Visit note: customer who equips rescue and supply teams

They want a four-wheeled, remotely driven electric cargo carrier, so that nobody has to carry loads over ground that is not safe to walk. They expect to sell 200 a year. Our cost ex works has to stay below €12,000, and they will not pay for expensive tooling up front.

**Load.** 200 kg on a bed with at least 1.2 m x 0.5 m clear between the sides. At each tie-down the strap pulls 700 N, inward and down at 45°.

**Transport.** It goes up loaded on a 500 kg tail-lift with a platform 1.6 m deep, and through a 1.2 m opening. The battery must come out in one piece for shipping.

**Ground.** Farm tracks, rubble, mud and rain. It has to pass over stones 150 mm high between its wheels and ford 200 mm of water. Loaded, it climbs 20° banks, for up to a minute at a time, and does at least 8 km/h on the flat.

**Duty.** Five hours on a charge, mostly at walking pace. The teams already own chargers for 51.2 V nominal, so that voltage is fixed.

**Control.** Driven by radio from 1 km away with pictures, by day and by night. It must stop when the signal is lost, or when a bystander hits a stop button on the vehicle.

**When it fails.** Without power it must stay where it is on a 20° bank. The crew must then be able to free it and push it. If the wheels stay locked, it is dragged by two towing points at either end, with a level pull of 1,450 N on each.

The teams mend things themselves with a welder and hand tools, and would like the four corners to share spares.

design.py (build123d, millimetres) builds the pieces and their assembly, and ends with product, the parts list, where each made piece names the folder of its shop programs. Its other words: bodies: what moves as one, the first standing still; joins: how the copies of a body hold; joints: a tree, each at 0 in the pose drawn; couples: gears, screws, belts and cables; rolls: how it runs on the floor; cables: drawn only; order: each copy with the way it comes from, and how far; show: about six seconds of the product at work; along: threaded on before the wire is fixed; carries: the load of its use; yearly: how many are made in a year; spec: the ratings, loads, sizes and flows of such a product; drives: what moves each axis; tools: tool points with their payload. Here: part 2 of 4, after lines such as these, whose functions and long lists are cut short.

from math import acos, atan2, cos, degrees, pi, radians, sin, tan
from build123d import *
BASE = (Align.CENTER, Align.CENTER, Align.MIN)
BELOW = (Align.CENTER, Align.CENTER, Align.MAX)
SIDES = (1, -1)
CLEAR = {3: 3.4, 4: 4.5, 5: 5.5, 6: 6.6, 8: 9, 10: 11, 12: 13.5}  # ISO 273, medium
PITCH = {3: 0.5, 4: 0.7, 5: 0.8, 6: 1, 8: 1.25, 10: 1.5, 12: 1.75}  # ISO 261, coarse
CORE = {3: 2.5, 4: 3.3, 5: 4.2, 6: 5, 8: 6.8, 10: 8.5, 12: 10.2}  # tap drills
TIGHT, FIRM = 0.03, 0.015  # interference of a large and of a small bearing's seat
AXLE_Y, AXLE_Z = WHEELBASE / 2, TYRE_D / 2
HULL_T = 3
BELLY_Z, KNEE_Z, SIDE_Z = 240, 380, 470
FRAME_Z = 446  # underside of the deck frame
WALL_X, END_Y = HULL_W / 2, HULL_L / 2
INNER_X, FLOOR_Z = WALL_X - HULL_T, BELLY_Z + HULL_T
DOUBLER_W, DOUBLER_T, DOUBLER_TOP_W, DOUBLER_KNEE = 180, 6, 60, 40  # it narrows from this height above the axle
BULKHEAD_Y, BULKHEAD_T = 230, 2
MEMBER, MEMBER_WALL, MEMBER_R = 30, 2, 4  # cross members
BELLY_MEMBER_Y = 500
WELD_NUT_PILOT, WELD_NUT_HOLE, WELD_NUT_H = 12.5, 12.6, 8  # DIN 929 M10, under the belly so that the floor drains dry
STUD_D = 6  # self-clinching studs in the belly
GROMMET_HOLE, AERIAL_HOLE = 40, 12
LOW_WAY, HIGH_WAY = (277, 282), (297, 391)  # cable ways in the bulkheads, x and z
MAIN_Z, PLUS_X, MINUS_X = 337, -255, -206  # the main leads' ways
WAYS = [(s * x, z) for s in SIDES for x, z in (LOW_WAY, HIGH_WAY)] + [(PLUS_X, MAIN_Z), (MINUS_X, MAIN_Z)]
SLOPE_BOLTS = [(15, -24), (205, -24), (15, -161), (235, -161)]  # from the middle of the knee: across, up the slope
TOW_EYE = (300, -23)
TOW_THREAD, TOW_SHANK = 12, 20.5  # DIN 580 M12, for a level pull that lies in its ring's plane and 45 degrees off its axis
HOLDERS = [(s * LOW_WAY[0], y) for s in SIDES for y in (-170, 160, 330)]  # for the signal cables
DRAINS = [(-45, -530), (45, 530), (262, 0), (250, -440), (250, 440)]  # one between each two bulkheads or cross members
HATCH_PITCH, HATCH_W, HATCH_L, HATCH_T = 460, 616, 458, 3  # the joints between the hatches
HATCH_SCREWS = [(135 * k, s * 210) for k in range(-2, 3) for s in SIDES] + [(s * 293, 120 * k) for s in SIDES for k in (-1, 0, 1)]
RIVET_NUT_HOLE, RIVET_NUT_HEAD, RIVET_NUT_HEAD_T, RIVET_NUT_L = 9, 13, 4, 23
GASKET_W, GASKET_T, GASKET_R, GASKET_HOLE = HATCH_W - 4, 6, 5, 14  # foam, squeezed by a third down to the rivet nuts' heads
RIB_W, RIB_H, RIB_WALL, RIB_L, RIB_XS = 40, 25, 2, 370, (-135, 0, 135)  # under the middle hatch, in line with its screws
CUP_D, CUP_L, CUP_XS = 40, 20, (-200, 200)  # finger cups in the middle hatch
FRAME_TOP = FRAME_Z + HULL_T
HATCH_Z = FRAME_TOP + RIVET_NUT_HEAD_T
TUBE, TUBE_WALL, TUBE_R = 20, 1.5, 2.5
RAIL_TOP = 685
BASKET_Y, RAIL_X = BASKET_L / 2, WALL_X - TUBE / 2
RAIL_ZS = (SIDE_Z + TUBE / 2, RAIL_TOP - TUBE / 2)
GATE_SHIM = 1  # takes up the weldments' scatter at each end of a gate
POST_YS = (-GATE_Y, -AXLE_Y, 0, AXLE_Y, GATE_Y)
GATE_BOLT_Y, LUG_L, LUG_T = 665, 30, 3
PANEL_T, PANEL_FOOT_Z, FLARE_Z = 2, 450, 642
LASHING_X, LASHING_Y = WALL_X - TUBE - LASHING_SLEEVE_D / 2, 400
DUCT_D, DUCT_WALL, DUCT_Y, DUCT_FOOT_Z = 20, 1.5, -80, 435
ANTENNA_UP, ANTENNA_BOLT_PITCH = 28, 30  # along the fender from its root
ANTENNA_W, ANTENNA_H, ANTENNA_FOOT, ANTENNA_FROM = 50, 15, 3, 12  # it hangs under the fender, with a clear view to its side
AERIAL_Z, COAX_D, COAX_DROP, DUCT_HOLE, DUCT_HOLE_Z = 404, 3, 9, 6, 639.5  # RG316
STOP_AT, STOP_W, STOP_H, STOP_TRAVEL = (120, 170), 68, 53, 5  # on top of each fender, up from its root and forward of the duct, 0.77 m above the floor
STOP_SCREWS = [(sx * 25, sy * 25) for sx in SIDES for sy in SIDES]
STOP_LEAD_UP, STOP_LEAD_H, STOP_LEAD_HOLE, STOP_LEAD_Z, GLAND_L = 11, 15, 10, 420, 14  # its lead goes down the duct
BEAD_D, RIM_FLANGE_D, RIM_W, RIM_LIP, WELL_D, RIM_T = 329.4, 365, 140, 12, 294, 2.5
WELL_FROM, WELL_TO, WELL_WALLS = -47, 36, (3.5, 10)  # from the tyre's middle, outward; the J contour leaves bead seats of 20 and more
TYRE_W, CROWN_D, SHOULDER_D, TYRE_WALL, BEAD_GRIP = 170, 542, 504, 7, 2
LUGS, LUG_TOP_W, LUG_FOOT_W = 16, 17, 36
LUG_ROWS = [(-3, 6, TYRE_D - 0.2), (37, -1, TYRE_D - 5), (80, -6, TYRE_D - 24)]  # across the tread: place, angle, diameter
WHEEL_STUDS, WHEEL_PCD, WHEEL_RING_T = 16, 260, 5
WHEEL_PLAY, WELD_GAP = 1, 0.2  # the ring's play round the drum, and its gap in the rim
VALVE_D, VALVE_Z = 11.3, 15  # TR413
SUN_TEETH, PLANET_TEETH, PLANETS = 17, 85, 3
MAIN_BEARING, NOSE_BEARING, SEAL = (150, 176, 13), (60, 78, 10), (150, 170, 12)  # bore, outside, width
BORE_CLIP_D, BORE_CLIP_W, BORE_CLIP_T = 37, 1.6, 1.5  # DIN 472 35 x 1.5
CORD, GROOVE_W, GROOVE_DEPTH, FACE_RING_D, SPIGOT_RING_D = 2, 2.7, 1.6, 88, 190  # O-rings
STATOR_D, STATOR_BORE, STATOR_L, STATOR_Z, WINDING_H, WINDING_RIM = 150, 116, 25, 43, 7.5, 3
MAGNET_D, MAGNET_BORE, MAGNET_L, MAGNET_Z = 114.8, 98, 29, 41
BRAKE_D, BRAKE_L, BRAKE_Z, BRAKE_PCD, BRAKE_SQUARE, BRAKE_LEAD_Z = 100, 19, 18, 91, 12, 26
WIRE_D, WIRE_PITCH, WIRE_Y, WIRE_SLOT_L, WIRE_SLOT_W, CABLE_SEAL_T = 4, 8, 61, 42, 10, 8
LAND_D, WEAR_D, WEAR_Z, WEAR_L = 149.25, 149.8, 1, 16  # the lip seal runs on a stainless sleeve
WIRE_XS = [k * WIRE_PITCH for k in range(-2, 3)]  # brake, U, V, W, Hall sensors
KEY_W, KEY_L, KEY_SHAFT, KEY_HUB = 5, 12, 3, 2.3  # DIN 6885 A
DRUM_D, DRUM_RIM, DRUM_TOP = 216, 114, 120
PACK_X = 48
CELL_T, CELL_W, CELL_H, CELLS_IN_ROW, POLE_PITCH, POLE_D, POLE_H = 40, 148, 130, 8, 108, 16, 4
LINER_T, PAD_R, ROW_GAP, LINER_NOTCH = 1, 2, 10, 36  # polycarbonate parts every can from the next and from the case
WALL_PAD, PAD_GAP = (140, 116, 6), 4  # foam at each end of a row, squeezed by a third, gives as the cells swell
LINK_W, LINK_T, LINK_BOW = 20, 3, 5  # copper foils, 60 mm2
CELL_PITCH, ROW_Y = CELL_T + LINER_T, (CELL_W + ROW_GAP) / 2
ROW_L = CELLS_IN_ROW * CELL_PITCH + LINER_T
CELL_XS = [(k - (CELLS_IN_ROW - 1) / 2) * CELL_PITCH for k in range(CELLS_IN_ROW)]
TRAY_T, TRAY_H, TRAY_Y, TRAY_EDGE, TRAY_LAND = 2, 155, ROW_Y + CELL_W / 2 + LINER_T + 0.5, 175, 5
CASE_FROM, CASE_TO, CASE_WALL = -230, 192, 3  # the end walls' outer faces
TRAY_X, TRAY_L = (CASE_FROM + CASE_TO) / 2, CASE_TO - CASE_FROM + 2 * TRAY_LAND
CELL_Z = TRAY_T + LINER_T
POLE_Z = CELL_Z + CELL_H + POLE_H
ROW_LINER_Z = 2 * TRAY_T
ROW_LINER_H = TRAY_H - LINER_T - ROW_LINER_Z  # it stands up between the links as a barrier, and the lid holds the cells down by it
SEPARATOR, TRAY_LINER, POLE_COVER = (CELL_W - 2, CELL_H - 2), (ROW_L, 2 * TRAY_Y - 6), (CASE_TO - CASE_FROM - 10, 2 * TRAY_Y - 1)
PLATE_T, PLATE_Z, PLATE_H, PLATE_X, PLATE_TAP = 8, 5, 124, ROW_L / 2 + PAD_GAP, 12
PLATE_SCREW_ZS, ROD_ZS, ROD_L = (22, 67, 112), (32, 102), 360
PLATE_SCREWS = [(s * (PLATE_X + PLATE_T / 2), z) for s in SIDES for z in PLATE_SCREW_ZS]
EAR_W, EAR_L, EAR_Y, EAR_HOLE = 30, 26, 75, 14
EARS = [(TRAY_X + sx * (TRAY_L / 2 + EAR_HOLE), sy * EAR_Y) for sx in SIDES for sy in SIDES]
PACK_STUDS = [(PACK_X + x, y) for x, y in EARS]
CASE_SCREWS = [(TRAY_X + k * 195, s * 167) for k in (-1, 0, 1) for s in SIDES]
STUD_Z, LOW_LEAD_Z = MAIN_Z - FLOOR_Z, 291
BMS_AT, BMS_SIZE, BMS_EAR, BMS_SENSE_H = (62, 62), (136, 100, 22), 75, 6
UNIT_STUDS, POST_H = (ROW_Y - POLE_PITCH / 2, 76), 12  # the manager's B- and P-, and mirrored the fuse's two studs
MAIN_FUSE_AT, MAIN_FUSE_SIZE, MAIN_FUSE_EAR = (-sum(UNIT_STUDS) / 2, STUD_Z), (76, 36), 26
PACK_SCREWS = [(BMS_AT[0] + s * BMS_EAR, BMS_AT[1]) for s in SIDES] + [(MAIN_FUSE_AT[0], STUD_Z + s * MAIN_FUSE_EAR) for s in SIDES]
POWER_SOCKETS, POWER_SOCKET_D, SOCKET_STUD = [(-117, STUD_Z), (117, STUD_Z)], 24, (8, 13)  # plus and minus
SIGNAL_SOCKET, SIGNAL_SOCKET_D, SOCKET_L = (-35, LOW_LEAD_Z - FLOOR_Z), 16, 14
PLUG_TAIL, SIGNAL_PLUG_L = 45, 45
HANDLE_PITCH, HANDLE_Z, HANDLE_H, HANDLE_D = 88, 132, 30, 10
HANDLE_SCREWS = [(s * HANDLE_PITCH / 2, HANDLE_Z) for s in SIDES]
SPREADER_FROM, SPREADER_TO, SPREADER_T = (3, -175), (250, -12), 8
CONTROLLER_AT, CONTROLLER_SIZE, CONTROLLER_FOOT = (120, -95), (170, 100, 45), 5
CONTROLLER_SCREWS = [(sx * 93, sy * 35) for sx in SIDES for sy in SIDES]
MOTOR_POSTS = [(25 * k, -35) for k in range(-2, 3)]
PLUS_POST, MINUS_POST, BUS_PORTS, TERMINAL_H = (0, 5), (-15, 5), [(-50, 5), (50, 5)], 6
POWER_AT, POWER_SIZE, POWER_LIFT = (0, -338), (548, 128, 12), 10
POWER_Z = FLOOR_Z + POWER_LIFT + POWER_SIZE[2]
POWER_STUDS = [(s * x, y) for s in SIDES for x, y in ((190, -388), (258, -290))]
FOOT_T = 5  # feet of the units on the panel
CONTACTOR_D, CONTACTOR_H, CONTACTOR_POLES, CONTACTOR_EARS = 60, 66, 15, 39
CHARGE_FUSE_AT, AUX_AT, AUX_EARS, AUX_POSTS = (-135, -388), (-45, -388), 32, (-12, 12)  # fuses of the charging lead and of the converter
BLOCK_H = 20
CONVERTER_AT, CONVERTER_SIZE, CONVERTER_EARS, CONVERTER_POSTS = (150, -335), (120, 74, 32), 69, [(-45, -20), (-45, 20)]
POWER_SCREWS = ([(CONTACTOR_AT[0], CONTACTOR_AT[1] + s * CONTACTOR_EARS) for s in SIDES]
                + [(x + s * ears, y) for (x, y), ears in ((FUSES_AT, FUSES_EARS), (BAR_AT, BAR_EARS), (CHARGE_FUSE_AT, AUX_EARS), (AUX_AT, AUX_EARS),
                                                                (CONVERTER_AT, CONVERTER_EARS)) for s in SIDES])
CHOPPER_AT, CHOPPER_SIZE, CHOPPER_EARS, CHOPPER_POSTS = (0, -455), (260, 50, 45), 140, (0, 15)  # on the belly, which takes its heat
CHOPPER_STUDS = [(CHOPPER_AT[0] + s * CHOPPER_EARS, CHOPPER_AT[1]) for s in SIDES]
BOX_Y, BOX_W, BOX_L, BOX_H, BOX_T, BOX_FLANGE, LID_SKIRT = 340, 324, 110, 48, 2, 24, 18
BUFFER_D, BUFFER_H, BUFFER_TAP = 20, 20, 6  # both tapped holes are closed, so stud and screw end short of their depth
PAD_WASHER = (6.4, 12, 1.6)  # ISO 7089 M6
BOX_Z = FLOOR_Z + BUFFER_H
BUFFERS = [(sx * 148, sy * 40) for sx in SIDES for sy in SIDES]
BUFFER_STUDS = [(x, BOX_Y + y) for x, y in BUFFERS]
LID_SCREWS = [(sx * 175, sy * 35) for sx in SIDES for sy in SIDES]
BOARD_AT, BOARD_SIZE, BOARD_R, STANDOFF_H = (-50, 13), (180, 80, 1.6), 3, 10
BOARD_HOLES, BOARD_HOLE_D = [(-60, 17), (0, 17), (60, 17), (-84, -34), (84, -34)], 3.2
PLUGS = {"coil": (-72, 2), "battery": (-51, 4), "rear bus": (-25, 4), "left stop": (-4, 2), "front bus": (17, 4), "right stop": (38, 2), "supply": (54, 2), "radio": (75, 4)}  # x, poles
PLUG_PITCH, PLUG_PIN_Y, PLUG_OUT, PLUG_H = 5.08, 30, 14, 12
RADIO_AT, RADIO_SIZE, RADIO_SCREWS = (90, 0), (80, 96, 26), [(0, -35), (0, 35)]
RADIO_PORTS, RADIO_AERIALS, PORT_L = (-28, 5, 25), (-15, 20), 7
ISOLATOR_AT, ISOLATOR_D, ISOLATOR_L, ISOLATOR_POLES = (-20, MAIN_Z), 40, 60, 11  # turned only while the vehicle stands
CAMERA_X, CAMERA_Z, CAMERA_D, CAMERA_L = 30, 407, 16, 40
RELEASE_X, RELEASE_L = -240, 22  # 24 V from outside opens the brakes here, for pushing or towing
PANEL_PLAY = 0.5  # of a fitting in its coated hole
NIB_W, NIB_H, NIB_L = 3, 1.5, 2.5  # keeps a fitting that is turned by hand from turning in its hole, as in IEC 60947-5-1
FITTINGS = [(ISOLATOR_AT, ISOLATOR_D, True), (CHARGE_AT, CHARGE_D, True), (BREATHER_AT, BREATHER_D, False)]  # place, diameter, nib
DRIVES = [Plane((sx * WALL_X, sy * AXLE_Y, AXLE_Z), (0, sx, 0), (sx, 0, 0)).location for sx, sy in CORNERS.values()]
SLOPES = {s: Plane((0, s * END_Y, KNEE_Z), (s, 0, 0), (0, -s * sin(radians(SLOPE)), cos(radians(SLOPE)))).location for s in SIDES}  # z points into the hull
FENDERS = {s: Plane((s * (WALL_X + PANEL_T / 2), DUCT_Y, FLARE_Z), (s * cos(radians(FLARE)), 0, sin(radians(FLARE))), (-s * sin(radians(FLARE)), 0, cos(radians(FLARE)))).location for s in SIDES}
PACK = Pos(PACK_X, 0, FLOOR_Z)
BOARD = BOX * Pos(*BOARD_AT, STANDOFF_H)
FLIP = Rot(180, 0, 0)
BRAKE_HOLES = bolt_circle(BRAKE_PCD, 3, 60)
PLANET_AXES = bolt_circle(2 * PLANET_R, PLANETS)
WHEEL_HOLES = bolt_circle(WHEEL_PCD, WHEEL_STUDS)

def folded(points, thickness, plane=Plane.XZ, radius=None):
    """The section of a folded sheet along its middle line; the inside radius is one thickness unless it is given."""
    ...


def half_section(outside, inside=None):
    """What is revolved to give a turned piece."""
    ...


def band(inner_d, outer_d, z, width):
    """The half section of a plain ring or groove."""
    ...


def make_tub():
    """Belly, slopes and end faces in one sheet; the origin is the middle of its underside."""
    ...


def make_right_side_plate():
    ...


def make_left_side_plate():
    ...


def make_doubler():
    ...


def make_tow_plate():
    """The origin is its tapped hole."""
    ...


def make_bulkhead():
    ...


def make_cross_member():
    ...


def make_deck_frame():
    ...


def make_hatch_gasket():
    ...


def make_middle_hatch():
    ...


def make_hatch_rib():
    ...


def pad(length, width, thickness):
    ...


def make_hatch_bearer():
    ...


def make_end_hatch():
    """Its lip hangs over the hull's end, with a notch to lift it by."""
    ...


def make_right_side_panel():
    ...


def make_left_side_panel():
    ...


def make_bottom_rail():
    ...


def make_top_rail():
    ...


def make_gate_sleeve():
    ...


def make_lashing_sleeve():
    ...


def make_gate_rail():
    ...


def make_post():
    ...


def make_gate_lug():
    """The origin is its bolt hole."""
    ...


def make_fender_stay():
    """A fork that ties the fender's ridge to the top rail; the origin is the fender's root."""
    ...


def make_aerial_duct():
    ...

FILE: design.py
def make_wheel_ring():
    with BuildPart() as ring:
        with BuildSketch():
            Circle(WELL_D / 2 - RIM_T - WELD_GAP)
            Circle((DRUM_D + WHEEL_PLAY) / 2, mode=Mode.SUBTRACT)
            with Locations(*WHEEL_HOLES):
                Circle(CLEAR[10] / 2, mode=Mode.SUBTRACT)
        extrude(amount=WHEEL_RING_T)
    return ring.part


# ---------------------------------------------------------------- Battery and electronics

def make_battery_tray():
    """Floor, sides and lid flanges in one sheet; its four ears go over studs in the belly."""
    wall = TRAY_Y + TRAY_T / 2
    half = [(wall, TRAY_T / 2), (wall, TRAY_H - TRAY_T / 2), (TRAY_EDGE, TRAY_H - TRAY_T / 2)]
    with BuildPart() as tray:
        extrude(folded([(-y, z) for y, z in half[::-1]] + half, TRAY_T, Plane.YZ.offset(TRAY_X)), TRAY_L / 2, both=True)
        with BuildSketch():
            with Locations((TRAY_X, EAR_Y), (TRAY_X, -EAR_Y)):
                RectangleRounded(TRAY_L + 2 * EAR_L, EAR_W, 4)
        extrude(amount=TRAY_T)
        for holes, d in ((EARS, CLEAR[6]), (CASE_SCREWS, CLINCH_HOLE)):
            with Locations(*holes):
                Hole(d / 2)
        with Locations(*[Location((x, 0, z), (90, 0, 0)) for x, z in PLATE_SCREWS]):
            Hole(CLEAR[4] / 2)
    return tray.part


def case_wall(sockets=()):
    """An end of the pack's case, drawn upright."""
    with BuildPart() as wall:
        with BuildSketch() as outline:
            with Locations((0, TRAY_T)):
                Rectangle(2 * TRAY_Y, TRAY_H - TRAY_T, align=(Align.CENTER, Align.MIN))
            fillet(outline.vertices().group_by(Axis.Y)[0], TRAY_T + 0.5)
            with Locations(*HANDLE_SCREWS):
                Circle(CLEAR[5] / 2, mode=Mode.SUBTRACT)
            for place, d in sockets:
                with Locations(place):
                    Circle((d + PANEL_PLAY) / 2, mode=Mode.SUBTRACT)
        extrude(amount=CASE_WALL)
    return wall.part


def make_plug_wall():
    return case_wall([(place, POWER_SOCKET_D) for place in POWER_SOCKETS] + [(SIGNAL_SOCKET, SIGNAL_SOCKET_D)])


def make_back_wall():
    return case_wall()


def make_battery_lid():
    with BuildPart() as lid:
        with BuildSketch():
            with Locations((TRAY_X, 0)):
                RectangleRounded(TRAY_L, 2 * TRAY_EDGE, 3)
            with Locations(*CASE_SCREWS):
                Circle(CLEAR[4] / 2, mode=Mode.SUBTRACT)
        extrude(amount=TRAY_T)
    return lid.part


PLATE_EDGE_HOLES = [Plane((s * TRAY_Y, z, PLATE_T / 2), z_dir=(s, 0, 0)) for s in SIDES for z in PLATE_SCREW_ZS]


def stack_plate(rod_hole, screws=()):
    """Clamps both rows of cells, and is screwed to the tray's sides; drawn upright."""
    with BuildPart() as plate:
        with BuildSketch():
            with Locations((0, PLATE_Z)):
                RectangleRounded(2 * TRAY_Y, PLATE_H, 3, align=(Align.CENTER, Align.MIN))
        extrude(amount=PLATE_T)
        for place, d in [((0, z), rod_hole) for z in ROD_ZS] + [(place, 5) for place in screws]:
            with Locations(place):
                Hole(d / 2)
        with Locations(*PLATE_EDGE_HOLES):
            Hole(4 / 2, PLATE_TAP)
            Hole(CORE[4] / 2, PLATE_TAP + 1.5 * PITCH[4])
    return plate.part


def make_unit_plate():
    return stack_plate(6, PACK_SCREWS)


def make_end_plate():
    return stack_plate(CLEAR[6])


def make_wall_pad():
    return pad(*WALL_PAD)


def make_tray_liner():
    return pad(*TRAY_LINER, LINER_T)


def make_cell_separator():
    return pad(*SEPARATOR, LINER_T)


def make_pole_cover():
    return pad(*POLE_COVER, LINER_T)


NOTCH_Y = CELL_Z + CELL_H - ROW_LINER_Z - ROW_LINER_H / 2
ROW_LINER = [(-ROW_L / 2, -ROW_LINER_H / 2), (ROW_L / 2, -ROW_LINER_H / 2), (ROW_L / 2, NOTCH_Y), (ROW_L / 2 - LINER_NOTCH, NOTCH_Y),
             (ROW_L / 2 - LINER_NOTCH, ROW_LINER_H / 2), (-ROW_L / 2, ROW_LINER_H / 2)]


def make_row_liner():
    """Its notch lets the link from row to row pass."""
    with BuildPart() as liner:
        with BuildSketch() as outline:
            Polygon(*ROW_LINER, align=None)
            fillet(outline.vertices(), PAD_R)
        extrude(amount=LINER_T)
    return liner.part


SPREADER_HOLES = [(CONTROLLER_AT[0] + x, CONTROLLER_AT[1] + y) for x, y in CONTROLLER_SCREWS]


def make_heat_spreader():
    """Tapped right through, so that it serves left and right; the origin is the middle of the hull's knee."""
    width, height = (b - a for a, b in zip(SPREADER_FROM, SPREADER_TO))
    with BuildPart() as spreader:
        with BuildSketch():
            with Locations(SPREADER_FROM):
                RectangleRounded(width, height, 6, align=Align.MIN)
        extrude(amount=SPREADER_T)
        with Locations(*SLOPE_BOLTS):
            Hole(6 / 2)
        with Locations(*SPREADER_HOLES):
            Hole(5 / 2)
    return spreader.part


POWER_R = 8


def make_power_panel():
    with BuildPart() as panel:
        with BuildSketch():
            RectangleRounded(*POWER_SIZE[:2], POWER_R)
        extrude(amount=POWER_SIZE[2])
        with Locations((-POWER_AT[0], -POWER_AT[1])):
            with Locations(*POWER_STUDS):
                Hole(CLEAR[6] / 2)
            with Locations(*POWER_SCREWS):
                Hole(5 / 2)
    return panel.part


STANDOFF_D, CLINCH_HOLE = 4.2, 5.4  # self-clinching M3 standoff and M4 nut
STANDOFFS = [(BOARD_AT[0] + x, BOARD_AT[1] + y) for x, y in BOARD_HOLES]
RADIO_HOLES = [(RADIO_AT[0] + x, RADIO_AT[1] + y) for x, y in RADIO_SCREWS]


def make_electronics_tray():
    wall = (BOX_W - BOX_T) / 2
    half = [(wall, BOX_T / 2), (wall, BOX_H - BOX_T / 2), (BOX_W / 2 + BOX_FLANGE, BOX_H - BOX_T / 2)]
    with BuildPart() as tray:
        extrude(folded([(-x, z) for x, z in half[::-1]] + half, BOX_T), BOX_L / 2, both=True)
        for holes, d in ((BUFFERS, CLEAR[6]), (STANDOFFS, STANDOFF_D), (RADIO_HOLES, CLEAR[4]), (LID_SCREWS, CLINCH_HOLE)):
            with Locations(*holes):
                Hole(d / 2)
    return tray.part


def make_electronics_lid():
    """Its skirts end above the plugs."""
    skirt = BOX_L / 2 + 1.5 * BOX_T
    with BuildPart() as lid:
        extrude(folded([(-skirt, -LID_SKIRT), (-skirt, BOX_T / 2), (skirt, BOX_T / 2), (skirt, -LID_SKIRT)], BOX_T, Plane.YZ), BOX_W / 2 + BOX_FLANGE, both=True)
        with Locations(*LID_SCREWS):
            Hole(CLEAR[4] / 2)
    return lid.part


def make_control_board():
    with BuildPart() as board:
        with BuildSketch():
            RectangleRounded(*BOARD_SIZE[:2], BOARD_R)
            with Locations(*BOARD_HOLES):
                Circle(BOARD_HOLE_D / 2, mode=Mode.SUBTRACT)
        extrude(amount=BOARD_SIZE[2])
    return board.part

# ---------------------------------------------------------------- Bought: wheel

def make_tyre():
    """Sixteen curved bar lugs a side, staggered into chevrons; the origin is its middle."""
    bead_r, flange_r, seat, half = (BEAD_D - BEAD_GRIP) / 2, RIM_FLANGE_D / 2, RIM_W / 2, TYRE_W / 2
    crown_r, shoulder_r, wall = CROWN_D / 2, SHOULDER_D / 2, TYRE_WALL
    belly_r, toe = (flange_r + shoulder_r) / 2, seat - 1.6 * wall
    with BuildSketch(Plane.XZ) as carcass:
        with BuildLine():
            Polyline((crown_r, 0), (bead_r, 0), (bead_r, seat - 3), (bead_r + 3, seat), (flange_r + 1, seat),
                     (flange_r + 4, half - 4), (flange_r + 9, half - 3), (flange_r + 11, half - 6))  # bead and rim guard
            ThreePointArc((flange_r + 11, half - 6), (belly_r, half), (shoulder_r - 3, half - 4))
            Polyline((shoulder_r - 3, half - 4), (shoulder_r - 3, half - 2), (shoulder_r + 1, half - 2), (shoulder_r + 1, half - 7))  # shoulder rib
            TangentArc((crown_r, 0), (shoulder_r + 1, half - 7), tangent=(0, 1))
        make_face()
        mirror(about=Plane.XZ)
    with BuildSketch(Plane.XZ) as air:
        side = [(bead_r - 1, toe), (flange_r, seat - wall), (belly_r, half - wall), (shoulder_r - wall, half - 12), (crown_r - wall - 3, half / 3)]
        Polygon(*[(r, -z) for r, z in side], *side[::-1], align=None)
    with BuildPart() as lug:
        for z, angle, top_d in LUG_ROWS:
            with BuildSketch(Plane.XY.offset(z).rotated((0, 0, angle))):
                foot_r = shoulder_r - 12
                Polygon((-LUG_FOOT_W / 2, -foot_r), (-LUG_TOP_W / 2, -top_d / 2), (LUG_TOP_W / 2, -top_d / 2), (LUG_FOOT_W / 2, -foot_r), align=None)
        loft()
    with BuildPart() as tyre:
        revolve(carcass.sketch, Axis.Z)
        with PolarLocations(0, LUGS):
            add([lug.part, Rot(0, 0, 180 / LUGS) * lug.part.mirror(Plane.XY)])
        revolve(air.sketch, Axis.Z, mode=Mode.SUBTRACT)
    return tyre.part


VALVE_AT = Rot(0, 0, 180 / WHEEL_STUDS) * Plane((0, WELL_D / 2 - RIM_T, VALVE_Z), z_dir=(0, -1, 0)).location  # between two nuts


def make_rim():
    t = RIM_T / 2
    lip_r, seat_r, well_r, wall = RIM_FLANGE_D / 2 - t, BEAD_D / 2 - t, WELL_D / 2 - t, RIM_W / 2 + t
    line = [(lip_r, -wall - RIM_LIP), (lip_r, -wall), (seat_r, -wall), (seat_r, WELL_FROM - WELL_WALLS[0]), (well_r, WELL_FROM),
            (well_r, WELL_TO), (seat_r, WELL_TO + WELL_WALLS[1]), (seat_r, wall), (lip_r, wall), (lip_r, wall + RIM_LIP)]
    with BuildPart() as rim:
        revolve(folded(line, RIM_T), Axis.Z)
        with Locations(VALVE_AT):
            Cylinder(VALVE_D / 2, 4 * RIM_T, mode=Mode.SUBTRACT)
    return rim.part


def make_valve():
    with BuildPart() as valve:
        revolve(half_section([(15, -RIM_T - 5, 1), (15, -RIM_T), (VALVE_D, -RIM_T), (VALVE_D, 0.3), (13, 1.5), (8, 14), (8, 26, 1)]), Axis.Z)
    return valve.part


# ---------------------------------------------------------------- Bought: drive

def make_stator():
    with BuildPart() as stator:
        revolve(band(STATOR_BORE, STATOR_D, 0, STATOR_L), Axis.Z)
        with PolarLocations(STATOR_BORE / 2, 36):
            Box(2.4, 1.2, STATOR_L, align=BASE, mode=Mode.SUBTRACT)  # slot mouths
    return stator.part


def make_windings():
    inner, outer = STATOR_BORE + 2, STATOR_D - 2 * WINDING_RIM
    with BuildPart() as windings:
        revolve(half_section([(outer, -WINDING_H, 2.3), (outer, 0)], [(inner, -WINDING_H), (inner, 0)]), Axis.Z)
        with Locations((0, 0, -WINDING_H)):
            with PolarLocations((inner + outer) / 4, 36, 5):
                Box(STATOR_L, 1.5, WINDING_H, mode=Mode.SUBTRACT)  # between the coils
        mirror(about=Plane.XY.offset(STATOR_L / 2))
        with Locations(*[(x, WIRE_Y, -WINDING_H + 1) for x in WIRE_XS[1:4]]):
            Cylinder(WIRE_D / 2, 4, align=BELOW)  # phase leads
    return windings.part


def make_hall_board():
    with BuildPart() as board:
        with BuildSketch(Plane.XY.offset(-WINDING_H)):
            SlotArc(CenterArc((0, 0), STATOR_BORE / 2 + 5, 33, 42), 9)
        extrude(amount=-1.2)
        with Locations((WIRE_XS[4], WIRE_Y, -WINDING_H)):
            Cylinder(WIRE_D / 2, 3, align=BELOW)
    return board.part


def make_magnet_ring():
    with BuildPart() as ring:
        revolve(band(MAGNET_BORE, MAGNET_D, 0, MAGNET_L), Axis.Z)
        with PolarLocations(MAGNET_D / 2, 42):
            Box(8, 0.5, MAGNET_L, align=BASE, mode=Mode.SUBTRACT)  # between the magnets
    return ring.part


BRAKE_DISC_D, BRAKE_DISC_Z, BRAKE_DISC_T = 82, 14, 3


def make_brake_body():
    """Coil, armature and counter plate, round the disc."""
    with BuildPart() as brake:
        revolve(half_section([(BRAKE_D, 0, 0.5), (BRAKE_D, BRAKE_L)], [(30, 0), (30, BRAKE_L)]), Axis.Z)
        revolve(band(0, BRAKE_DISC_D + 2, BRAKE_DISC_Z, BRAKE_DISC_T), Axis.Z, mode=Mode.SUBTRACT)
        revolve(band(BRAKE_D - 2, BRAKE_D, BRAKE_DISC_Z - 3, 0.5), Axis.Z, mode=Mode.SUBTRACT)  # air gap
        with Locations(*BRAKE_HOLES):
            Hole(CLEAR[4] / 2)
    return brake.part


def make_brake_disc():
    with BuildPart() as disc:
        revolve(band(0, BRAKE_DISC_D, BRAKE_DISC_Z, BRAKE_DISC_T), Axis.Z)
        revolve(band(0, 26, BRAKE_L - 9, 8), Axis.Z)
        Box(BRAKE_SQUARE + 0.1, BRAKE_SQUARE + 0.1, BRAKE_L, align=BASE, mode=Mode.SUBTRACT)
        chamfer(disc.edges().filter_by(GeomType.LINE).group_by(Axis.Z)[-1], 1)
    return disc.part


def bearing_ring(size, outer):
    """One ring of a deep-groove ball bearing; the outer one includes the balls."""
    bore, outside, width = size
    parting = bore + 0.32 * (outside - bore)

    def race(d):
        floor = d - 0.1 * (outside - bore)
        return [(d, 0.25 * width), (floor, 0.4 * width), (floor, 0.6 * width), (d, 0.75 * width)]

    with BuildPart() as ring:
        if outer:
            shield, rim = parting + 0.2, bore + 0.7 * (outside - bore)
            revolve(half_section([(outside, 0, 0.5), (outside, width, 0.5)],
                                 [(rim, 0), (rim, 0.4), (shield, 0.4), *race(shield), (shield, width - 0.4), (rim, width - 0.4), (rim, width)]), Axis.Z)
        else:
            revolve(half_section([(parting, 0), *race(parting), (parting, width)], [(bore, 0, 0.5), (bore, width, 0.5)]), Axis.Z)
    return ring.part


def make_lip_seal():
    bore, outside, width = SEAL
    with BuildPart() as seal:
        with BuildSketch(Plane.XZ):
            r, h, lip = bore / 2, (outside - bore) / 2, (WEAR_D - TIGHT) / 2
            Polygon((r + 2.5, 0), (r + h, 0), (r + h, width - 1), (r + h - 0.7, width), (r + h - 2.5, width), (r + h - 2.5, 3.3), (r + 3.6, 3.3),
                    (r + 4.3, 10), (r + 2.8, 11.4), (lip, 8.6), (r + 2.4, 3.3), (lip, 1.2), (lip, 0.5), align=None)
        revolve(axis=Axis.Z)
    return seal.part


def o_ring(bore):
    with BuildPart() as ring:
        Torus((bore + CORD) / 2, CORD / 2)
    return ring.part


def circlip(inner_d, outer_d, thickness, gap):
    with BuildPart() as clip:
        with BuildSketch():
            Circle(outer_d / 2)
            Circle(inner_d / 2, mode=Mode.SUBTRACT)
            Rectangle(gap, outer_d, align=(Align.CENTER, Align.MAX), mode=Mode.SUBTRACT)
            with Locations(*[(s * gap, -(inner_d + outer_d) / 4 * cos(4 * gap / (inner_d + outer_d))) for s in SIDES]):
                Circle(thickness / 2, mode=Mode.SUBTRACT)  # for the pliers
        extrude(amount=thickness)
    return clip.part


def make_key():
    with BuildPart() as key:
        with BuildSketch():
            SlotOverall(KEY_L, KEY_W)
        extrude(amount=KEY_W)
    return key.part


# ---------------------------------------------------------------- Bought: fasteners

CAP_HEADS = {5: (8.5, 4), 6: (10, 5), 10: (16, 8)}  # ISO 4762: head, key
BUTTON_HEADS = {3: (5.7, 1.65, 2), 4: (7.6, 2.2, 2.5), 5: (9.5, 2.75, 3), 6: (10.5, 3.3, 4), 8: (14, 4.4, 5), 10: (17.5, 5.5, 6)}  # ISO 7380: head, height, key
FLANGE_HEADS = {6: (14.2, 1.1, 10, 6.6)}  # DIN 6921: flange, its edge, flats, height
EYES = {8: (20, 6, 36, 20, 18.5), 12: (30, 10, 54, 30, 26)}  # DIN 580 and 582: collar, its height, ring outside and inside, height of the ring's centre


def hexagon(flats, z=0):
    with BuildSketch(Plane.XY.offset(z)) as outline:
        RegularPolygon(flats / 2, 6, major_radius=False)
    return outline.sketch


def cap_screw(d, length):
    head, key = CAP_HEADS[d]
    with BuildPart() as screw:
        revolve(half_section([(d, -length, 0.6), (d, 0), (head, 0), (head, d, d / 10)]), Axis.Z)
        extrude(hexagon(key, d), -d / 2, mode=Mode.SUBTRACT)
    return screw.part


def button_screw(d, length):
    head, height, key = BUTTON_HEADS[d]
    with BuildPart() as screw:
        with BuildSketch(Plane.XZ):
            with BuildLine():
                Polyline((0.62 * key, height), (0, height), (0, -length), (0.4 * d, -length), (d / 2, 0.1 * d - length), (d / 2, 0), (head / 2, 0), (head / 2, 0.15 * height))
                RadiusArc((0.62 * key, height), (head / 2, 0.15 * height), 0.6 * head)
            make_face()
        revolve(axis=Axis.Z)
        extrude(hexagon(key, height), -0.6 * height, mode=Mode.SUBTRACT)
    return screw.part


def flange_bolt(d, length):
    flange, edge, flats, height = FLANGE_HEADS[d]
    with BuildPart() as bolt:
        revolve(half_section([(d, -length, 0.6), (d, 0), (flange, 0), (flange, edge), (flats - 1, 2 * edge)]), Axis.Z)
        extrude(hexagon(flats, edge), height - edge)
    return bolt.part


def flange_nut(d):
    flange, edge, flats, _ = FLANGE_HEADS[d]
    with BuildPart() as nut:
        revolve(half_section([(flange - 0.5, 0), (flange - 0.5, edge), (flats - 1, 2 * edge)]), Axis.Z)
        extrude(hexagon(flats, edge), d - edge)
        Hole(d / 2)
    return nut.part


def make_wheel_stud():
    """Screwed through the drum's flange from behind; a key in its socket holds it while a nut is undone."""
    with BuildPart() as stud:
        add(button_screw(10, 25))
        revolve(half_section([(21.9, 0), (21.9, 2, 0.8)]), Axis.Z)
    return stud.part


def make_wheel_nut():
    flange, edge, flats, height = 20, 1.5, 15, 16
    with BuildPart() as nut:
        revolve(half_section([(flange, 0), (flange, edge), (flats - 0.5, 2 * edge), (flats - 0.5, height, 2.5)]), Axis.Z)
        extrude(hexagon(flats, edge), 10)
        Cylinder(10 / 2, height - 3, align=BASE, mode=Mode.SUBTRACT)
    return nut.part


def make_drain_screw():
    with BuildPart() as plug:
        revolve(half_section([(10, -8, 0.6), (10, 0), (14, 0), (14, 3, 0.5)]), Axis.Z)
        extrude(hexagon(5, 3), -5, mode=Mode.SUBTRACT)
    return plug.part


def pin(d, z0, z1):
    """A dowel, or a threaded rod."""
    with BuildPart() as rod:
        revolve(half_section([(d, z0, d / 10), (d, z1, d / 10)]), Axis.Z)
    return rod.part


def make_finger_cup():
    """Closed below, with a lip for the fingertip to hook under."""
    with BuildPart() as cup:
        revolve(half_section([(CUP_D, -CUP_L, 1), (CUP_D, 0), (CUP_D + 8, 0), (CUP_D + 8, 1.5, 1)],
                             [(0, 2 - CUP_L), (CUP_D - 5, 2 - CUP_L), (CUP_D - 5, -2), (CUP_D - 14, -2), (CUP_D - 14, 1.5, 1)]), Axis.Z)
    return cup.part


def make_battery_handle():
    with BuildPart() as handle:
        with BuildLine(Plane.XZ) as bow:
            FilletPolyline(*[(s * HANDLE_PITCH / 2, z * (HANDLE_H - HANDLE_D / 2)) for s, z in ((-1, 0), (-1, 1), (1, 1), (1, 0))], radius=HANDLE_D)
        with BuildSketch():
            with Locations((-HANDLE_PITCH / 2, 0)):
                Circle(HANDLE_D / 2)
        sweep(path=bow.line)
        with GridLocations(HANDLE_PITCH, 0, 2, 1):
            Cylinder(5 / 2, 10, align=BASE, mode=Mode.SUBTRACT)
    return handle.part


def make_cable_holder():
    """A saddle on a tapped foot, with its tie drawn shut over the cables."""
    height = LOW_WAY[1] - FLOOR_Z
    with BuildPart() as holder:
        revolve(half_section([(16, 0), (10, height - 5)], [(6, 0), (6, 9), (0, 9)]), Axis.Z)
        with BuildSketch(Plane.XZ):
            with Locations((0, height - 1)):
                RectangleRounded(34, 10, 3)
            with Locations((0, height)):
                SlotOverall(28, 5, mode=Mode.SUBTRACT)
        extrude(amount=5, both=True)
    return holder.part


def plain_nut(d, flats, height):
    with BuildPart() as nut:
        extrude(hexagon(flats), height)
        Hole(d / 2)
    return nut.part


def make_weld_nut():
    with BuildPart() as nut:
        extrude(hexagon(17), WELD_NUT_H)
        Cylinder(WELD_NUT_PILOT / 2, 1, align=BELOW)
        Hole(10 / 2)
    return nut.part


def make_lock_nut():
    with BuildPart() as nut:
        extrude(hexagon(10), 5.2)
        revolve(half_section([(9.4, 5.2), (9.4, 7, 0.7)]), Axis.Z)
        Hole(6 / 2)
    return nut.part


def sleeve(bore, outside, length):
    with BuildPart() as tube:
        revolve(band(bore, outside, 0, length), Axis.Z)
    return tube.part


def make_rivet_nut():
    with BuildPart() as nut:
        revolve(half_section([(RIVET_NUT_HOLE, -RIVET_NUT_L, 0.4), (RIVET_NUT_HOLE, 0), (RIVET_NUT_HEAD, 0), (RIVET_NUT_HEAD, RIVET_NUT_HEAD_T)],
                             [(0, 2 - RIVET_NUT_L), (6, 2 - RIVET_NUT_L), (6, -7.5), (7.2, -7.5), (7.2, RIVET_NUT_HEAD_T)]), Axis.Z)
    return nut.part


def make_clinch_nut():
    with BuildPart() as nut:
        revolve(half_section([(CLINCH_HOLE, -0.9), (CLINCH_HOLE, 0), (7.9, 0), (7.9, 2)], [(4, -0.9), (4, 2)]), Axis.Z)
    return nut.part


def clinch_stud(length):
    with BuildPart() as stud:
        revolve(half_section([(STUD_D, 0), (STUD_D, length, 0.6)]), Axis.Z)
    return stud.part


def eye(d, shank):
    """An eye bolt, or without a shank an eye nut."""
    collar, height, outer, inner, centre = EYES[d]
    wire = (outer - inner) / 2
    with BuildPart() as ring:
        with Locations(Location((0, 0, centre), (90, 0, 0))):
            Torus((outer - wire) / 2, wire / 2)
        split(bisect_by=Plane.XY)
        revolve(half_section([(d, -shank, 0.9), (d, 0)] * bool(shank) + [(collar, 0), (collar, 0.45 * height), (wire + 2, height + 1)]), Axis.Z)
        if not shank:
            Cylinder(d / 2, 2 * height, align=BASE, mode=Mode.SUBTRACT)
    return ring.part


def grommet(hole, bore, outside, sheet, lip):
    with BuildPart() as ring:
        revolve(half_section([(outside, -lip, 1), (outside, 0), (hole, 0), (hole, sheet), (outside, sheet), (outside, sheet + lip, 1)],
                             [(bore, -lip), (bore, sheet + lip)]), Axis.Z)
    return ring.part


def make_buffer():
    with BuildPart() as buffer:
        revolve(half_section([(BUFFER_D, 0), (BUFFER_D, BUFFER_H)]), Axis.Z)
        Cylinder(6 / 2, BUFFER_TAP, align=BASE, mode=Mode.SUBTRACT)
        with Locations((0, 0, BUFFER_H)):
            Hole(6 / 2, BUFFER_TAP)
    return buffer.part



def make_cell():
    """The plus pole, on a square base, is the one at +y."""
    with BuildPart() as cell:
        with BuildSketch():
            RectangleRounded(CELL_T, CELL_W, 3)
        extrude(amount=CELL_H)
        with BuildSketch(Plane.XY.offset(CELL_H)):
            SlotOverall(30, 16, rotation=90)
        extrude(amount=-1, mode=Mode.SUBTRACT)  # safety vent
        with Locations((0, POLE_PITCH / 2, CELL_H)):
            Box(POLE_D + 6, POLE_D + 6, POLE_H / 2, align=BASE)
        with Locations((0, 0, CELL_H)):
            with GridLocations(0, POLE_PITCH, 1, 2):
                Cylinder(POLE_D / 2, POLE_H, align=BASE)
        with Locations(*[(0, s * POLE_PITCH / 2, CELL_H + POLE_H) for s in SIDES]):
            Hole(6 / 2, 10)
    return cell.part


def flexible_link(pitch):
    """Its bow keeps swelling and jolts off the poles."""
    end, foot, middle = (pitch + LINK_W) / 2, LINK_W / 2 - 1, LINK_T / 2
    with BuildPart() as link:
        extrude(folded([(-end, middle), (-foot, middle), (0, middle + LINK_BOW), (foot, middle), (end, middle)], LINK_T), LINK_W / 2, both=True)
        with GridLocations(pitch, 0, 2, 1):
            Hole(CLEAR[6] / 2)
    return link.part


LUG_REACH, LUG_LEAD_Z = 28, 6


def make_cable_lug():
    with BuildPart() as lug:
        with BuildSketch():
            with Locations((-6, 0)):
                SlotOverall(28, POLE_D)
        extrude(amount=LINK_T)
        with Locations(Location((-12, 0, LUG_LEAD_Z), (0, -90, 0))):
            Cylinder(5.8, LUG_REACH - 12, align=BASE)
        Hole(CLEAR[6] / 2)
    return lug.part


def terminal_post(z, height):
    """A stud with its nut and the lead's ring under it."""
    with BuildPart() as post:
        revolve(half_section([(12, z), (12, z + 0.2 * height), (6, z + 0.2 * height), (6, z + height)]), Axis.Z)
        extrude(hexagon(10, z + 0.2 * height), 0.5 * height)
    return post.part


def ears(span, width, thickness, hole, turn=0):
    """The foot of a bought unit, with a screw hole at each end."""
    with BuildPart() as foot:
        with BuildSketch():
            SlotCenterToCenter(2 * span, width, rotation=turn)
            with PolarLocations(span, 2, turn):
                Circle(hole / 2, mode=Mode.SUBTRACT)
        extrude(amount=thickness)
    return foot.part


BMS_PORT_Z = 11


def make_battery_manager():
    length, width, height = BMS_SIZE
    post = terminal_post(height, POST_H)
    with BuildPart() as manager:
        Box(*BMS_SIZE, align=BASE)
        fillet(manager.edges().filter_by(Axis.Z), 2)
        add(ears(BMS_EAR, 16, FOOT_T, CLEAR[5]))
        with Locations(*[(x - BMS_AT[0], STUD_Z - BMS_AT[1]) for x in UNIT_STUDS]):
            add(post)
        with Locations((-BMS_AT[0], width / 2, BMS_PORT_Z)):
            Box(8, 2 * BMS_SENSE_H, 18)  # for the sense loom
        with Locations((-length / 2, SIGNAL_SOCKET[1] - BMS_AT[1], BMS_PORT_Z)):
            Box(2 * PORT_L, 9, 12)
    return manager.part


def make_main_fuse():
    """A strip fuse between two studs that stand apart in an insulating base."""
    post = terminal_post(BLOCK_H, POST_H)
    with BuildPart() as fuse:
        with BuildSketch():
            RectangleRounded(*MAIN_FUSE_SIZE, 3)
        extrude(amount=BLOCK_H)
        add(ears(MAIN_FUSE_EAR, 16, FOOT_T, CLEAR[5], 90))
        with GridLocations(UNIT_STUDS[1] - UNIT_STUDS[0], 0, 2, 1):
            add(post)
        with Locations((0, 0, BLOCK_H)):
            Box(28, 19, 4, align=BASE)
    return fuse.part


SOCKET_COLLAR, SOCKET_NOSE = 3, 12


def pack_socket(d, stud=None):
    """Its contact lies deep in the nose, out of a finger's reach."""
    with BuildPart() as socket:
        revolve(half_section([(d, -SOCKET_L, 0.8), (d, 0), (d + 8, 0), (d + 8, SOCKET_COLLAR), (d - 4, SOCKET_COLLAR), (d - 4, SOCKET_COLLAR + SOCKET_NOSE, 0.8)],
                             [(0, SOCKET_COLLAR), (8, SOCKET_COLLAR), (8, SOCKET_COLLAR + SOCKET_NOSE)]), Axis.Z)
        if stud:
            with Locations((0, 0, -SOCKET_L)):
                Cylinder(stud[0] / 2, stud[1], align=BELOW)
    return socket.part


PLUG_AXIS_Z = PACK_X + CASE_FROM - MINUS_X


def pack_plug(d, length, tail=0):
    """Its ring screws onto the socket's nose; the power plugs' leads leave at a right angle."""
    with BuildPart() as plug:
        revolve(half_section([(d + 4, SOCKET_COLLAR), (d + 4, SOCKET_COLLAR + SOCKET_NOSE), (d - 2, SOCKET_COLLAR + SOCKET_NOSE + 2), (d - 2, length, 2)]), Axis.Z)
        if tail:
            with Locations(Location((0, 0, PLUG_AXIS_Z), (0, 90, 0))):
                Cylinder(8, tail, align=BASE)
        Cylinder((d - 4) / 2, SOCKET_COLLAR + SOCKET_NOSE + 0.6, align=BASE, mode=Mode.SUBTRACT)
    return plug.part


def make_brake_chopper():
    length, width, height = CHOPPER_SIZE
    post = terminal_post(height, POST_H)
    with BuildPart() as chopper:
        Box(*CHOPPER_SIZE, align=BASE)
        with Locations(*[(s * 80, 0, height) for s in SIDES]):
            with GridLocations(9, 0, 10, 1):
                Box(5, width, 12, align=BELOW, mode=Mode.SUBTRACT)  # cooling ribs
        add(ears(CHOPPER_EARS, 20, FOOT_T, CLEAR[6]))
        with Locations(*[(x, 0) for x in CHOPPER_POSTS]):
            add(post)
    return chopper.part


def make_motor_controller():
    width, length, height = CONTROLLER_SIZE
    post = terminal_post(height, TERMINAL_H)
    with BuildPart() as controller:
        Box(*CONTROLLER_SIZE, align=BASE)
        Box(width + 30, length, CONTROLLER_FOOT, align=BASE)
        fillet(controller.edges().filter_by(Axis.Z).filter_by(lambda e: e.length > CONTROLLER_FOOT + 1), 4)
        with Locations((0, 34, height)):
            with GridLocations(0, 8, 1, 4):
                Box(width, 4, 10, align=BELOW, mode=Mode.SUBTRACT)  # cooling ribs
        with Locations(*MOTOR_POSTS[1:4], PLUS_POST, MINUS_POST):
            add(post)
        with Locations(*[(x, y, height) for x, y in (MOTOR_POSTS[0], MOTOR_POSTS[4], *BUS_PORTS)]):
            Box(16, 10, TERMINAL_H, align=BASE)  # keyed sockets
        with Locations(*CONTROLLER_SCREWS):
            Hole(CLEAR[5] / 2)
    return controller.part


COIL_PORT = (-27, 24)


def make_contactor():
    post = terminal_post(CONTACTOR_H, POST_H)
    with BuildPart() as contactor:
        revolve(half_section([(CONTACTOR_D, 0), (CONTACTOR_D, CONTACTOR_H, 3)]), Axis.Z)
        add(ears(CONTACTOR_EARS, 16, FOOT_T, CLEAR[5], 90))
        with GridLocations(2 * CONTACTOR_POLES, 0, 2, 1):
            add(post)
        with Locations((COIL_PORT[0] + 2, COIL_PORT[1], LOW_WAY[1] - POWER_Z)):
            Box(14, 18, 12, align=(Align.CENTER, Align.MAX, Align.CENTER))
        with Locations((0, 18, CONTACTOR_H)):
            Box(14, 8, 8, align=BASE)  # precharge resistor
    return contactor.part


def terminal_block(span, width, posts, fuses):
    post = terminal_post(BLOCK_H, POST_H)
    with BuildPart() as block:
        with BuildSketch():
            RectangleRounded(2 * span - 16, width, 3)
        extrude(amount=BLOCK_H)
        add(ears(span, 16, FOOT_T, CLEAR[5]))
        with Locations(*[(x, 0) for x in posts]):
            add(post)
        if fuses:
            with Locations(*[(x, -width / 2 + 9, BLOCK_H) for x in posts[1:]]):
                Box(12, 14, 8, align=BASE)
    return block.part


def make_converter():
    width, length, height = CONVERTER_SIZE
    post = terminal_post(height, TERMINAL_H)
    with BuildPart() as converter:
        Box(*CONVERTER_SIZE, align=BASE)
        with Locations((10, 0, height)):
            with GridLocations(9, 0, 9, 1):
                Box(5, length, 8, align=BELOW, mode=Mode.SUBTRACT)  # cooling ribs
        add(ears(CONVERTER_EARS, 16, FOOT_T, CLEAR[5]))
        with Locations(*CONVERTER_POSTS):
            add(post)
        with Locations((width / 2, -20, LOW_WAY[1] - POWER_Z)):
            Box(2 * PORT_L, 14, 10)
    return converter.part


def make_radio():
    width, length, height = RADIO_SIZE
    with BuildPart() as radio:
        Box(*RADIO_SIZE, align=BASE)
        fillet(radio.edges().filter_by(Axis.Z), 4)
        with Locations(*[Location((x, s * length / 2, LOW_WAY[1] - BOX_Z - BOX_T), (90, 0, 0)) for s, xs in ((1, RADIO_PORTS), (-1, RADIO_AERIALS)) for x in xs]):
            Cylinder(4.5, 2 * PORT_L)
        with Locations(*RADIO_SCREWS):
            Cylinder(4 / 2, 9, align=BASE, mode=Mode.SUBTRACT)
    return radio.part


def board_plug(poles):
    """A keyed header at the board's edge with its plug in it; the origin is the middle of its row of pins."""
    edge = BOARD_SIZE[1] / 2 - PLUG_PIN_Y
    with BuildPart() as plug:
        with Locations((0, -2)):
            Box(poles * PLUG_PITCH + 2, edge + 2, 8.6, align=(Align.CENTER, Align.MIN, Align.MIN))
        with Locations((0, edge)):
            Box(poles * PLUG_PITCH, PLUG_OUT, PLUG_H, align=(Align.CENTER, Align.MIN, Align.MIN))
        with Locations((0, edge + PLUG_OUT / 2, PLUG_H)):
            with GridLocations(PLUG_PITCH, 0, poles, 1):
                Hole(1.8, 3)
    return plug.part


def panel_fitting(d, length, collar, height, poles=0, pole_d=0, pole_l=0, nib=True):
    """A collar on the hull's outside at z = 0, a threaded barrel through it, and two poles behind."""
    with BuildPart() as fitting:
        revolve(half_section([(d, -length, 0.8), (d, 0), (collar, 0), (collar, height, 1)]), Axis.Z)
        if nib:
            Box(NIB_W, d / 2 + NIB_H, NIB_L, align=(Align.CENTER, Align.MIN, Align.MAX))
        if poles:
            with Locations(*[(s * poles, 0, -length) for s in SIDES]):
                Cylinder(pole_d / 2, pole_l, align=BELOW)
    return fitting.part


COLLAR_H, ISOLATOR_STUD, CHARGE_PIN, SPINDLE_D = 11, (8, 20), (5, 6), 12


def make_isolator():
    with BuildPart() as switch:
        add(panel_fitting(ISOLATOR_D, ISOLATOR_L, 54, COLLAR_H, ISOLATOR_POLES, *ISOLATOR_STUD))
        Cylinder(SPINDLE_D / 2, COLLAR_H, align=BASE, mode=Mode.SUBTRACT)
    return switch.part


def make_isolator_knob():
    with BuildPart() as knob:
        revolve(half_section([(SPINDLE_D, 0), (SPINDLE_D, COLLAR_H), (44, COLLAR_H), (44, COLLAR_H + 6, 1)]), Axis.Z)
        with BuildSketch(Plane.XY.offset(COLLAR_H)):
            SlotOverall(44, 12, rotation=90)
        extrude(amount=24, taper=3)
    return knob.part


def make_stop_button():
    """The station's box, with its collar and its cable gland."""
    with BuildPart() as station:
        with BuildSketch():
            RectangleRounded(STOP_W, STOP_W, 6)
        extrude(amount=STOP_H)
        fillet(station.edges().group_by(Axis.Z)[-1], 3)
        Cylinder(30 / 2, STOP_H + COLLAR_H, align=BASE)
        with Locations(Location((-STOP_W / 2, 0, STOP_LEAD_H), (0, -90, 0))):
            Cylinder(15 / 2, GLAND_L, align=BASE)
        with Locations(*STOP_SCREWS):
            Cylinder(4 / 2, 8, align=BASE, mode=Mode.SUBTRACT)
    return station.part


def make_stop_head():
    with BuildPart() as head:
        revolve(half_section([(18, COLLAR_H), (18, 20), (40, 20, 1), (40, 39)]), Axis.Z)
        fillet(head.edges().group_by(Axis.Z)[-1], 9)
    return head.part


def make_camera():
    with BuildPart() as camera:
        revolve(half_section([(CAMERA_D, -CAMERA_L, 0.8), (CAMERA_D, 0), (22, 0), (22, 9, 1)], [(0, 7), (12, 6), (16, 9)]), Axis.Z)
    return camera.part


def make_antenna():
    """The origin lies between the screws of its two ears."""
    with BuildPart() as antenna:
        with BuildSketch():
            with Locations((ANTENNA_FROM, 0)):
                RectangleRounded(ANTENNA_W, ANTENNA_W, 12, align=(Align.MIN, Align.CENTER))
        extrude(amount=ANTENNA_H)
        fillet(antenna.edges().group_by(Axis.Z)[-1], 4)
        with BuildSketch():
            with GridLocations(0, ANTENNA_BOLT_PITCH, 1, 2):
                SlotCenterPoint((ANTENNA_FROM, 0), (0, 0), 13)
                Circle(CLEAR[6] / 2, mode=Mode.SUBTRACT)
        extrude(amount=ANTENNA_FOOT)
    return antenna.part


# ---------------------------------------------------------------- Places

def at(places, z=0, frame=Location(), turn=Location()):
    return [frame * Pos(x, y, z) * turn for x, y in places]


def in_drives(places, piece):
    """One copy at each of the places in each hub drive."""
    return [drive * place * piece for drive in DRIVES for place in places]


def on_axis(z=0):
    return [Pos(0, 0, z)]


def on_side(side, y, z, x=WALL_X):
    """On a side wall, with z pointing out of it."""
    return Plane((side * x, y, z), (0, side, 0), (side, 0, 0)).location


def pole(cell, sign):
    """Where a cell's plus (1) or minus (-1) pole lies."""
    x, y, turn = cell
    return Vector(x, y + sign * POLE_PITCH / 2 * cos(radians(turn)), POLE_Z)


def planet_phase(k):
    angle = k * 360 / PLANETS
    return angle + 180 - (180 - angle * SUN_TEETH) / PLANET_TEETH


UPRIGHT = Rot(90, 90, 0)  # x along the vehicle, y up, z to the right
ALONG, ACROSS = Rot(90, 0, 0), Rot(0, 90, 0)
PLANET_PLACES = [Location((x, y, 0), (0, 0, planet_phase(k))) for k, (x, y) in enumerate(PLANET_AXES)]
HATCH_YS = (-HATCH_PITCH, 0, HATCH_PITCH)
DECK_SCREWS = [(x, y + middle) for middle in HATCH_YS for x, y in HATCH_SCREWS]
TOW_EYES = [(SLOPES[end], (s * TOW_EYE[0], TOW_EYE[1])) for end in SIDES for s in SIDES]
# In series from plus to minus: out along the front row and back along the rear one, each link from a minus pole to the next plus pole
CELLS = [(x, s * ROW_Y, 0 if k % 2 else 180) for s in SIDES for k, x in list(enumerate(CELL_XS))[::s]]
LINKS = [PACK * Plane((pole(a, -1) + pole(b, 1)) / 2, pole(b, 1) - pole(a, -1), (0, 0, 1)).location for a, b in zip(CELLS, CELLS[1:])]
ROW_LINK = LINKS.pop(CELLS_IN_ROW - 1)
PACK_POLES = [PACK * Pos(pole(CELLS[0], 1)), PACK * Pos(pole(CELLS[-1], -1))]
ISOLATOR, CHARGE, BREATHER = (on_side(-1, *place) for place, *_ in FITTINGS)
STOPS = {s: FENDERS[s] * Pos(STOP_AT[0], s * STOP_AT[1], PANEL_T / 2) for s in SIDES}
RELEASE = Location((RELEASE_X, END_Y, CAMERA_Z), (-90, 0, 0))
ANTENNA_HOLES = [FENDERS[s] * Pos(ANTENNA_UP, k * ANTENNA_BOLT_PITCH / 2) for s in SIDES for k in SIDES]
CAMERAS = [Location((s * CAMERA_X, END_Y, CAMERA_Z), (-90, 0, 0)) for s in SIDES]
BEHIND_WALL = Pos(0, 0, -HULL_T) * FLIP
PLUG_PLACES = {name: BOARD * Pos(x, PLUG_PIN_Y, BOARD_SIZE[2]) for name, (x, _) in PLUGS.items()}

if __name__ == "__main__":
    doubler, bulkhead, member, gasket, end_hatch = make_doubler(), make_bulkhead(), make_cross_member(), make_hatch_gasket(), make_end_hatch()
    top_rail, bottom_rail, gate_rail, post = make_top_rail(), make_bottom_rail(), make_gate_rail(), make_post()
    lug, stay, duct, antenna, camera = make_gate_lug(), make_fender_stay(), make_aerial_duct(), make_antenna(), make_camera()
    gate_sleeve, lashing_sleeve = make_gate_sleeve(), make_lashing_sleeve()
    tyre, cell, link, cable_lug, handle = make_tyre(), make_cell(), flexible_link(CELL_PITCH), make_cable_lug(), make_battery_handle()
    separator, row_liner, wall_pad, rib, bearer, cup = make_cell_separator(), make_row_liner(), make_wall_pad(), make_hatch_rib(), make_hatch_bearer(), make_finger_cup()
    power_socket, power_plug = pack_socket(POWER_SOCKET_D, SOCKET_STUD), pack_plug(POWER_SOCKET_D, PLUG_AXIS_Z + 10, PLUG_TAIL)
    rod, socket_nut, large_nut = pin(6, -ROD_L, 0), plain_nut(POWER_SOCKET_D, 30, 5), plain_nut(ISOLATOR_D, 46, 6)
    plate_screw, handle_screw, fuse_holder = button_screw(4, 12), button_screw(5, 10), terminal_block(AUX_EARS, 20, AUX_POSTS, False)

    tow_plate, holder, gate_shim = make_tow_plate(), make_cable_holder(), sleeve(6.1, 12, GATE_SHIM)
    spreader, controller, buffer = make_heat_spreader(), make_motor_controller(), make_buffer()
    rivet_nut, lock_nut, clinch_nut, weld_nut, stud_nut = make_rivet_nut(), make_lock_nut(), make_clinch_nut(), make_weld_nut(), flange_nut(6)
    short_stud, stud, long_stud = clinch_stud(10), clinch_stud(20), clinch_stud(35)
    pad_stud, pad_washer = clinch_stud(8), sleeve(*PAD_WASHER)
    tow_eye, lashing_eye, lashing_screw, drain_screw = eye(TOW_THREAD, TOW_SHANK), eye(8, 0), button_screw(8, 30), make_drain_screw()
    deck_screw, gate_bolt, panel_bolt, slope_bolt = button_screw(6, 25), button_screw(6, 35), button_screw(6, 16), flange_bolt(6, 12)
    short_screw, unit_screw, lid_screw, board_screw = button_screw(6, 8), cap_screw(5, 12), button_screw(4, 8), button_screw(3, 6)
    panel_screw, pole_screw = cap_screw(5, 16), flange_bolt(6, 10)
    way_grommet, aerial_grommet = grommet(GROMMET_HOLE, 32, 46, BULKHEAD_T, 2.2), grommet(AERIAL_HOLE, COAX_D, 15, HULL_T, 2)
    lead_grommet, fender_grommet = grommet(AERIAL_HOLE, WIRE_D, 15, HULL_T, 2), grommet(STOP_LEAD_HOLE, WIRE_D, 13, PANEL_T, 2)
    stop_button, stop_head = make_stop_button(), make_stop_head()
    lift, standoff, camera_nut = sleeve(6.4, 14, POWER_LIFT), sleeve(3, STANDOFF_D, STANDOFF_H), plain_nut(CAMERA_D, 20, 4)
    plugs = {2: board_plug(2), 4: board_plug(4)}
    face_ring, spigot_ring, bore_clip = o_ring(FACE_RING_D), o_ring(SPIGOT_RING_D), circlip(30.2, BORE_CLIP_D, BORE_CLIP_T, 6.8)

    assembly = Compound(children=[
        Pos(0, 0, BELLY_Z) * make_tub(),  # Tub-1
        Pos(INNER_X, 0, 0) * UPRIGHT * make_right_side_plate(),  # Right side plate-1
        Pos(-WALL_X, 0, 0) * UPRIGHT * make_left_side_plate(),  # Left side plate-1
        *in_drives(on_axis(-HULL_T - DOUBLER_T), doubler),  # Doubler
        *[Pos(0, s * BULKHEAD_Y + BULKHEAD_T / 2, FLOOR_Z) * ALONG * bulkhead for s in SIDES],  # Bulkhead
        *[Pos(0, s * y, z) * Rot(0, 0, 90 + 90 * s) * ACROSS * member for y, z in ((BELLY_MEMBER_Y, FLOOR_Z + MEMBER / 2), (AXLE_Y, FRAME_Z - MEMBER / 2)) for s in SIDES],  # Cross member
        Pos(0, 0, FRAME_Z) * make_deck_frame(),  # Deck frame-1
        *[slope * Pos(*place, HULL_T) * tow_plate for slope, place in TOW_EYES],  # Tow plate
        *[p * weld_nut for p in at(DRAINS, BELLY_Z, turn=FLIP)],  # Weld nut
        *[p * stud for p in at(PACK_STUDS + CHOPPER_STUDS, BELLY_Z)],  # Stud
        *[p * long_stud for p in at(POWER_STUDS, BELLY_Z)],  # Long stud
        *[p * short_stud for p in at(HOLDERS, BELLY_Z)],  # Short stud
        *[p * pad_stud for p in at(BUFFER_STUDS, BELLY_Z)],  # Mount pad stud
        *[p * holder for p in at(HOLDERS, FLOOR_Z)],  # Cable holder
        *[p * rivet_nut for p in at(DECK_SCREWS, FRAME_TOP)],  # Rivet nut
        *[Pos(x, s * BULKHEAD_Y + BULKHEAD_T / 2, z) * ALONG * way_grommet for s in SIDES for x, z in WAYS],  # Grommet
        *[on_side(s, DUCT_Y, AERIAL_Z, INNER_X) * aerial_grommet for s in SIDES],  # Aerial grommet
        *[on_side(s, DUCT_Y, STOP_LEAD_Z, INNER_X) * lead_grommet for s in SIDES],  # Lead grommet
        *[slope * Pos(*place) * FLIP * Rot(0, 0, 90) * tow_eye for slope, place in TOW_EYES],  # Tow eye
        *[p * drain_screw for p in at(DRAINS, BELLY_Z - WELD_NUT_H, turn=FLIP)],  # Drain screw
        *[Pos(0, y, FRAME_TOP - (GASKET_T - RIVET_NUT_HEAD_T) / 2) * gasket for y in HATCH_YS],  # Hatch gasket
        Pos(0, 0, HATCH_Z) * make_middle_hatch(),  # Middle hatch-1
        *[Pos(x, 0, HATCH_Z - RIB_H / 2) * ALONG * rib for x in RIB_XS],  # Hatch rib
        *[Pos(x, 0, HATCH_Z + HATCH_T) * cup for x in CUP_XS],  # Finger cup
        *[Pos(x, 0, HATCH_Z) * FLIP * large_nut for x in CUP_XS],  # Cup nut
        *[Pos(0, s * AXLE_Y, FRAME_Z) * bearer for s in SIDES],  # Hatch bearer
        *[Location((0, s * HATCH_PITCH, HATCH_Z), (0, 0, 90 - 90 * s)) * end_hatch for s in SIDES],  # End hatch
        *[p * deck_screw for p in at(DECK_SCREWS, HATCH_Z + HATCH_T)],  # Deck screw

        Pos(WALL_X + PANEL_T / 2, 0, FLARE_Z) * make_right_side_panel(),  # Right side panel-1
        Pos(-WALL_X - PANEL_T / 2, 0, FLARE_Z) * make_left_side_panel(),  # Left side panel-1
        *[Pos(s * RAIL_X, 0, RAIL_ZS[0]) * ALONG * bottom_rail for s in SIDES],  # Bottom rail
        *[Pos(s * RAIL_X, 0, RAIL_ZS[1]) * ALONG * top_rail for s in SIDES],  # Top rail
        *[on_side(s, end * GATE_BOLT_Y, z, WALL_X - TUBE) * gate_sleeve for s in SIDES for z in RAIL_ZS for end in SIDES],  # Gate sleeve
        *[Pos(s * LASHING_X, end * LASHING_Y, RAIL_TOP - TUBE) * lashing_sleeve for s in SIDES for end in SIDES],  # Lashing sleeve
        *[Location((s * RAIL_X, y, sum(RAIL_ZS) / 2), (0, 0, -90 if y > 0 else 90)) * post for s in SIDES for y in POST_YS],  # Post
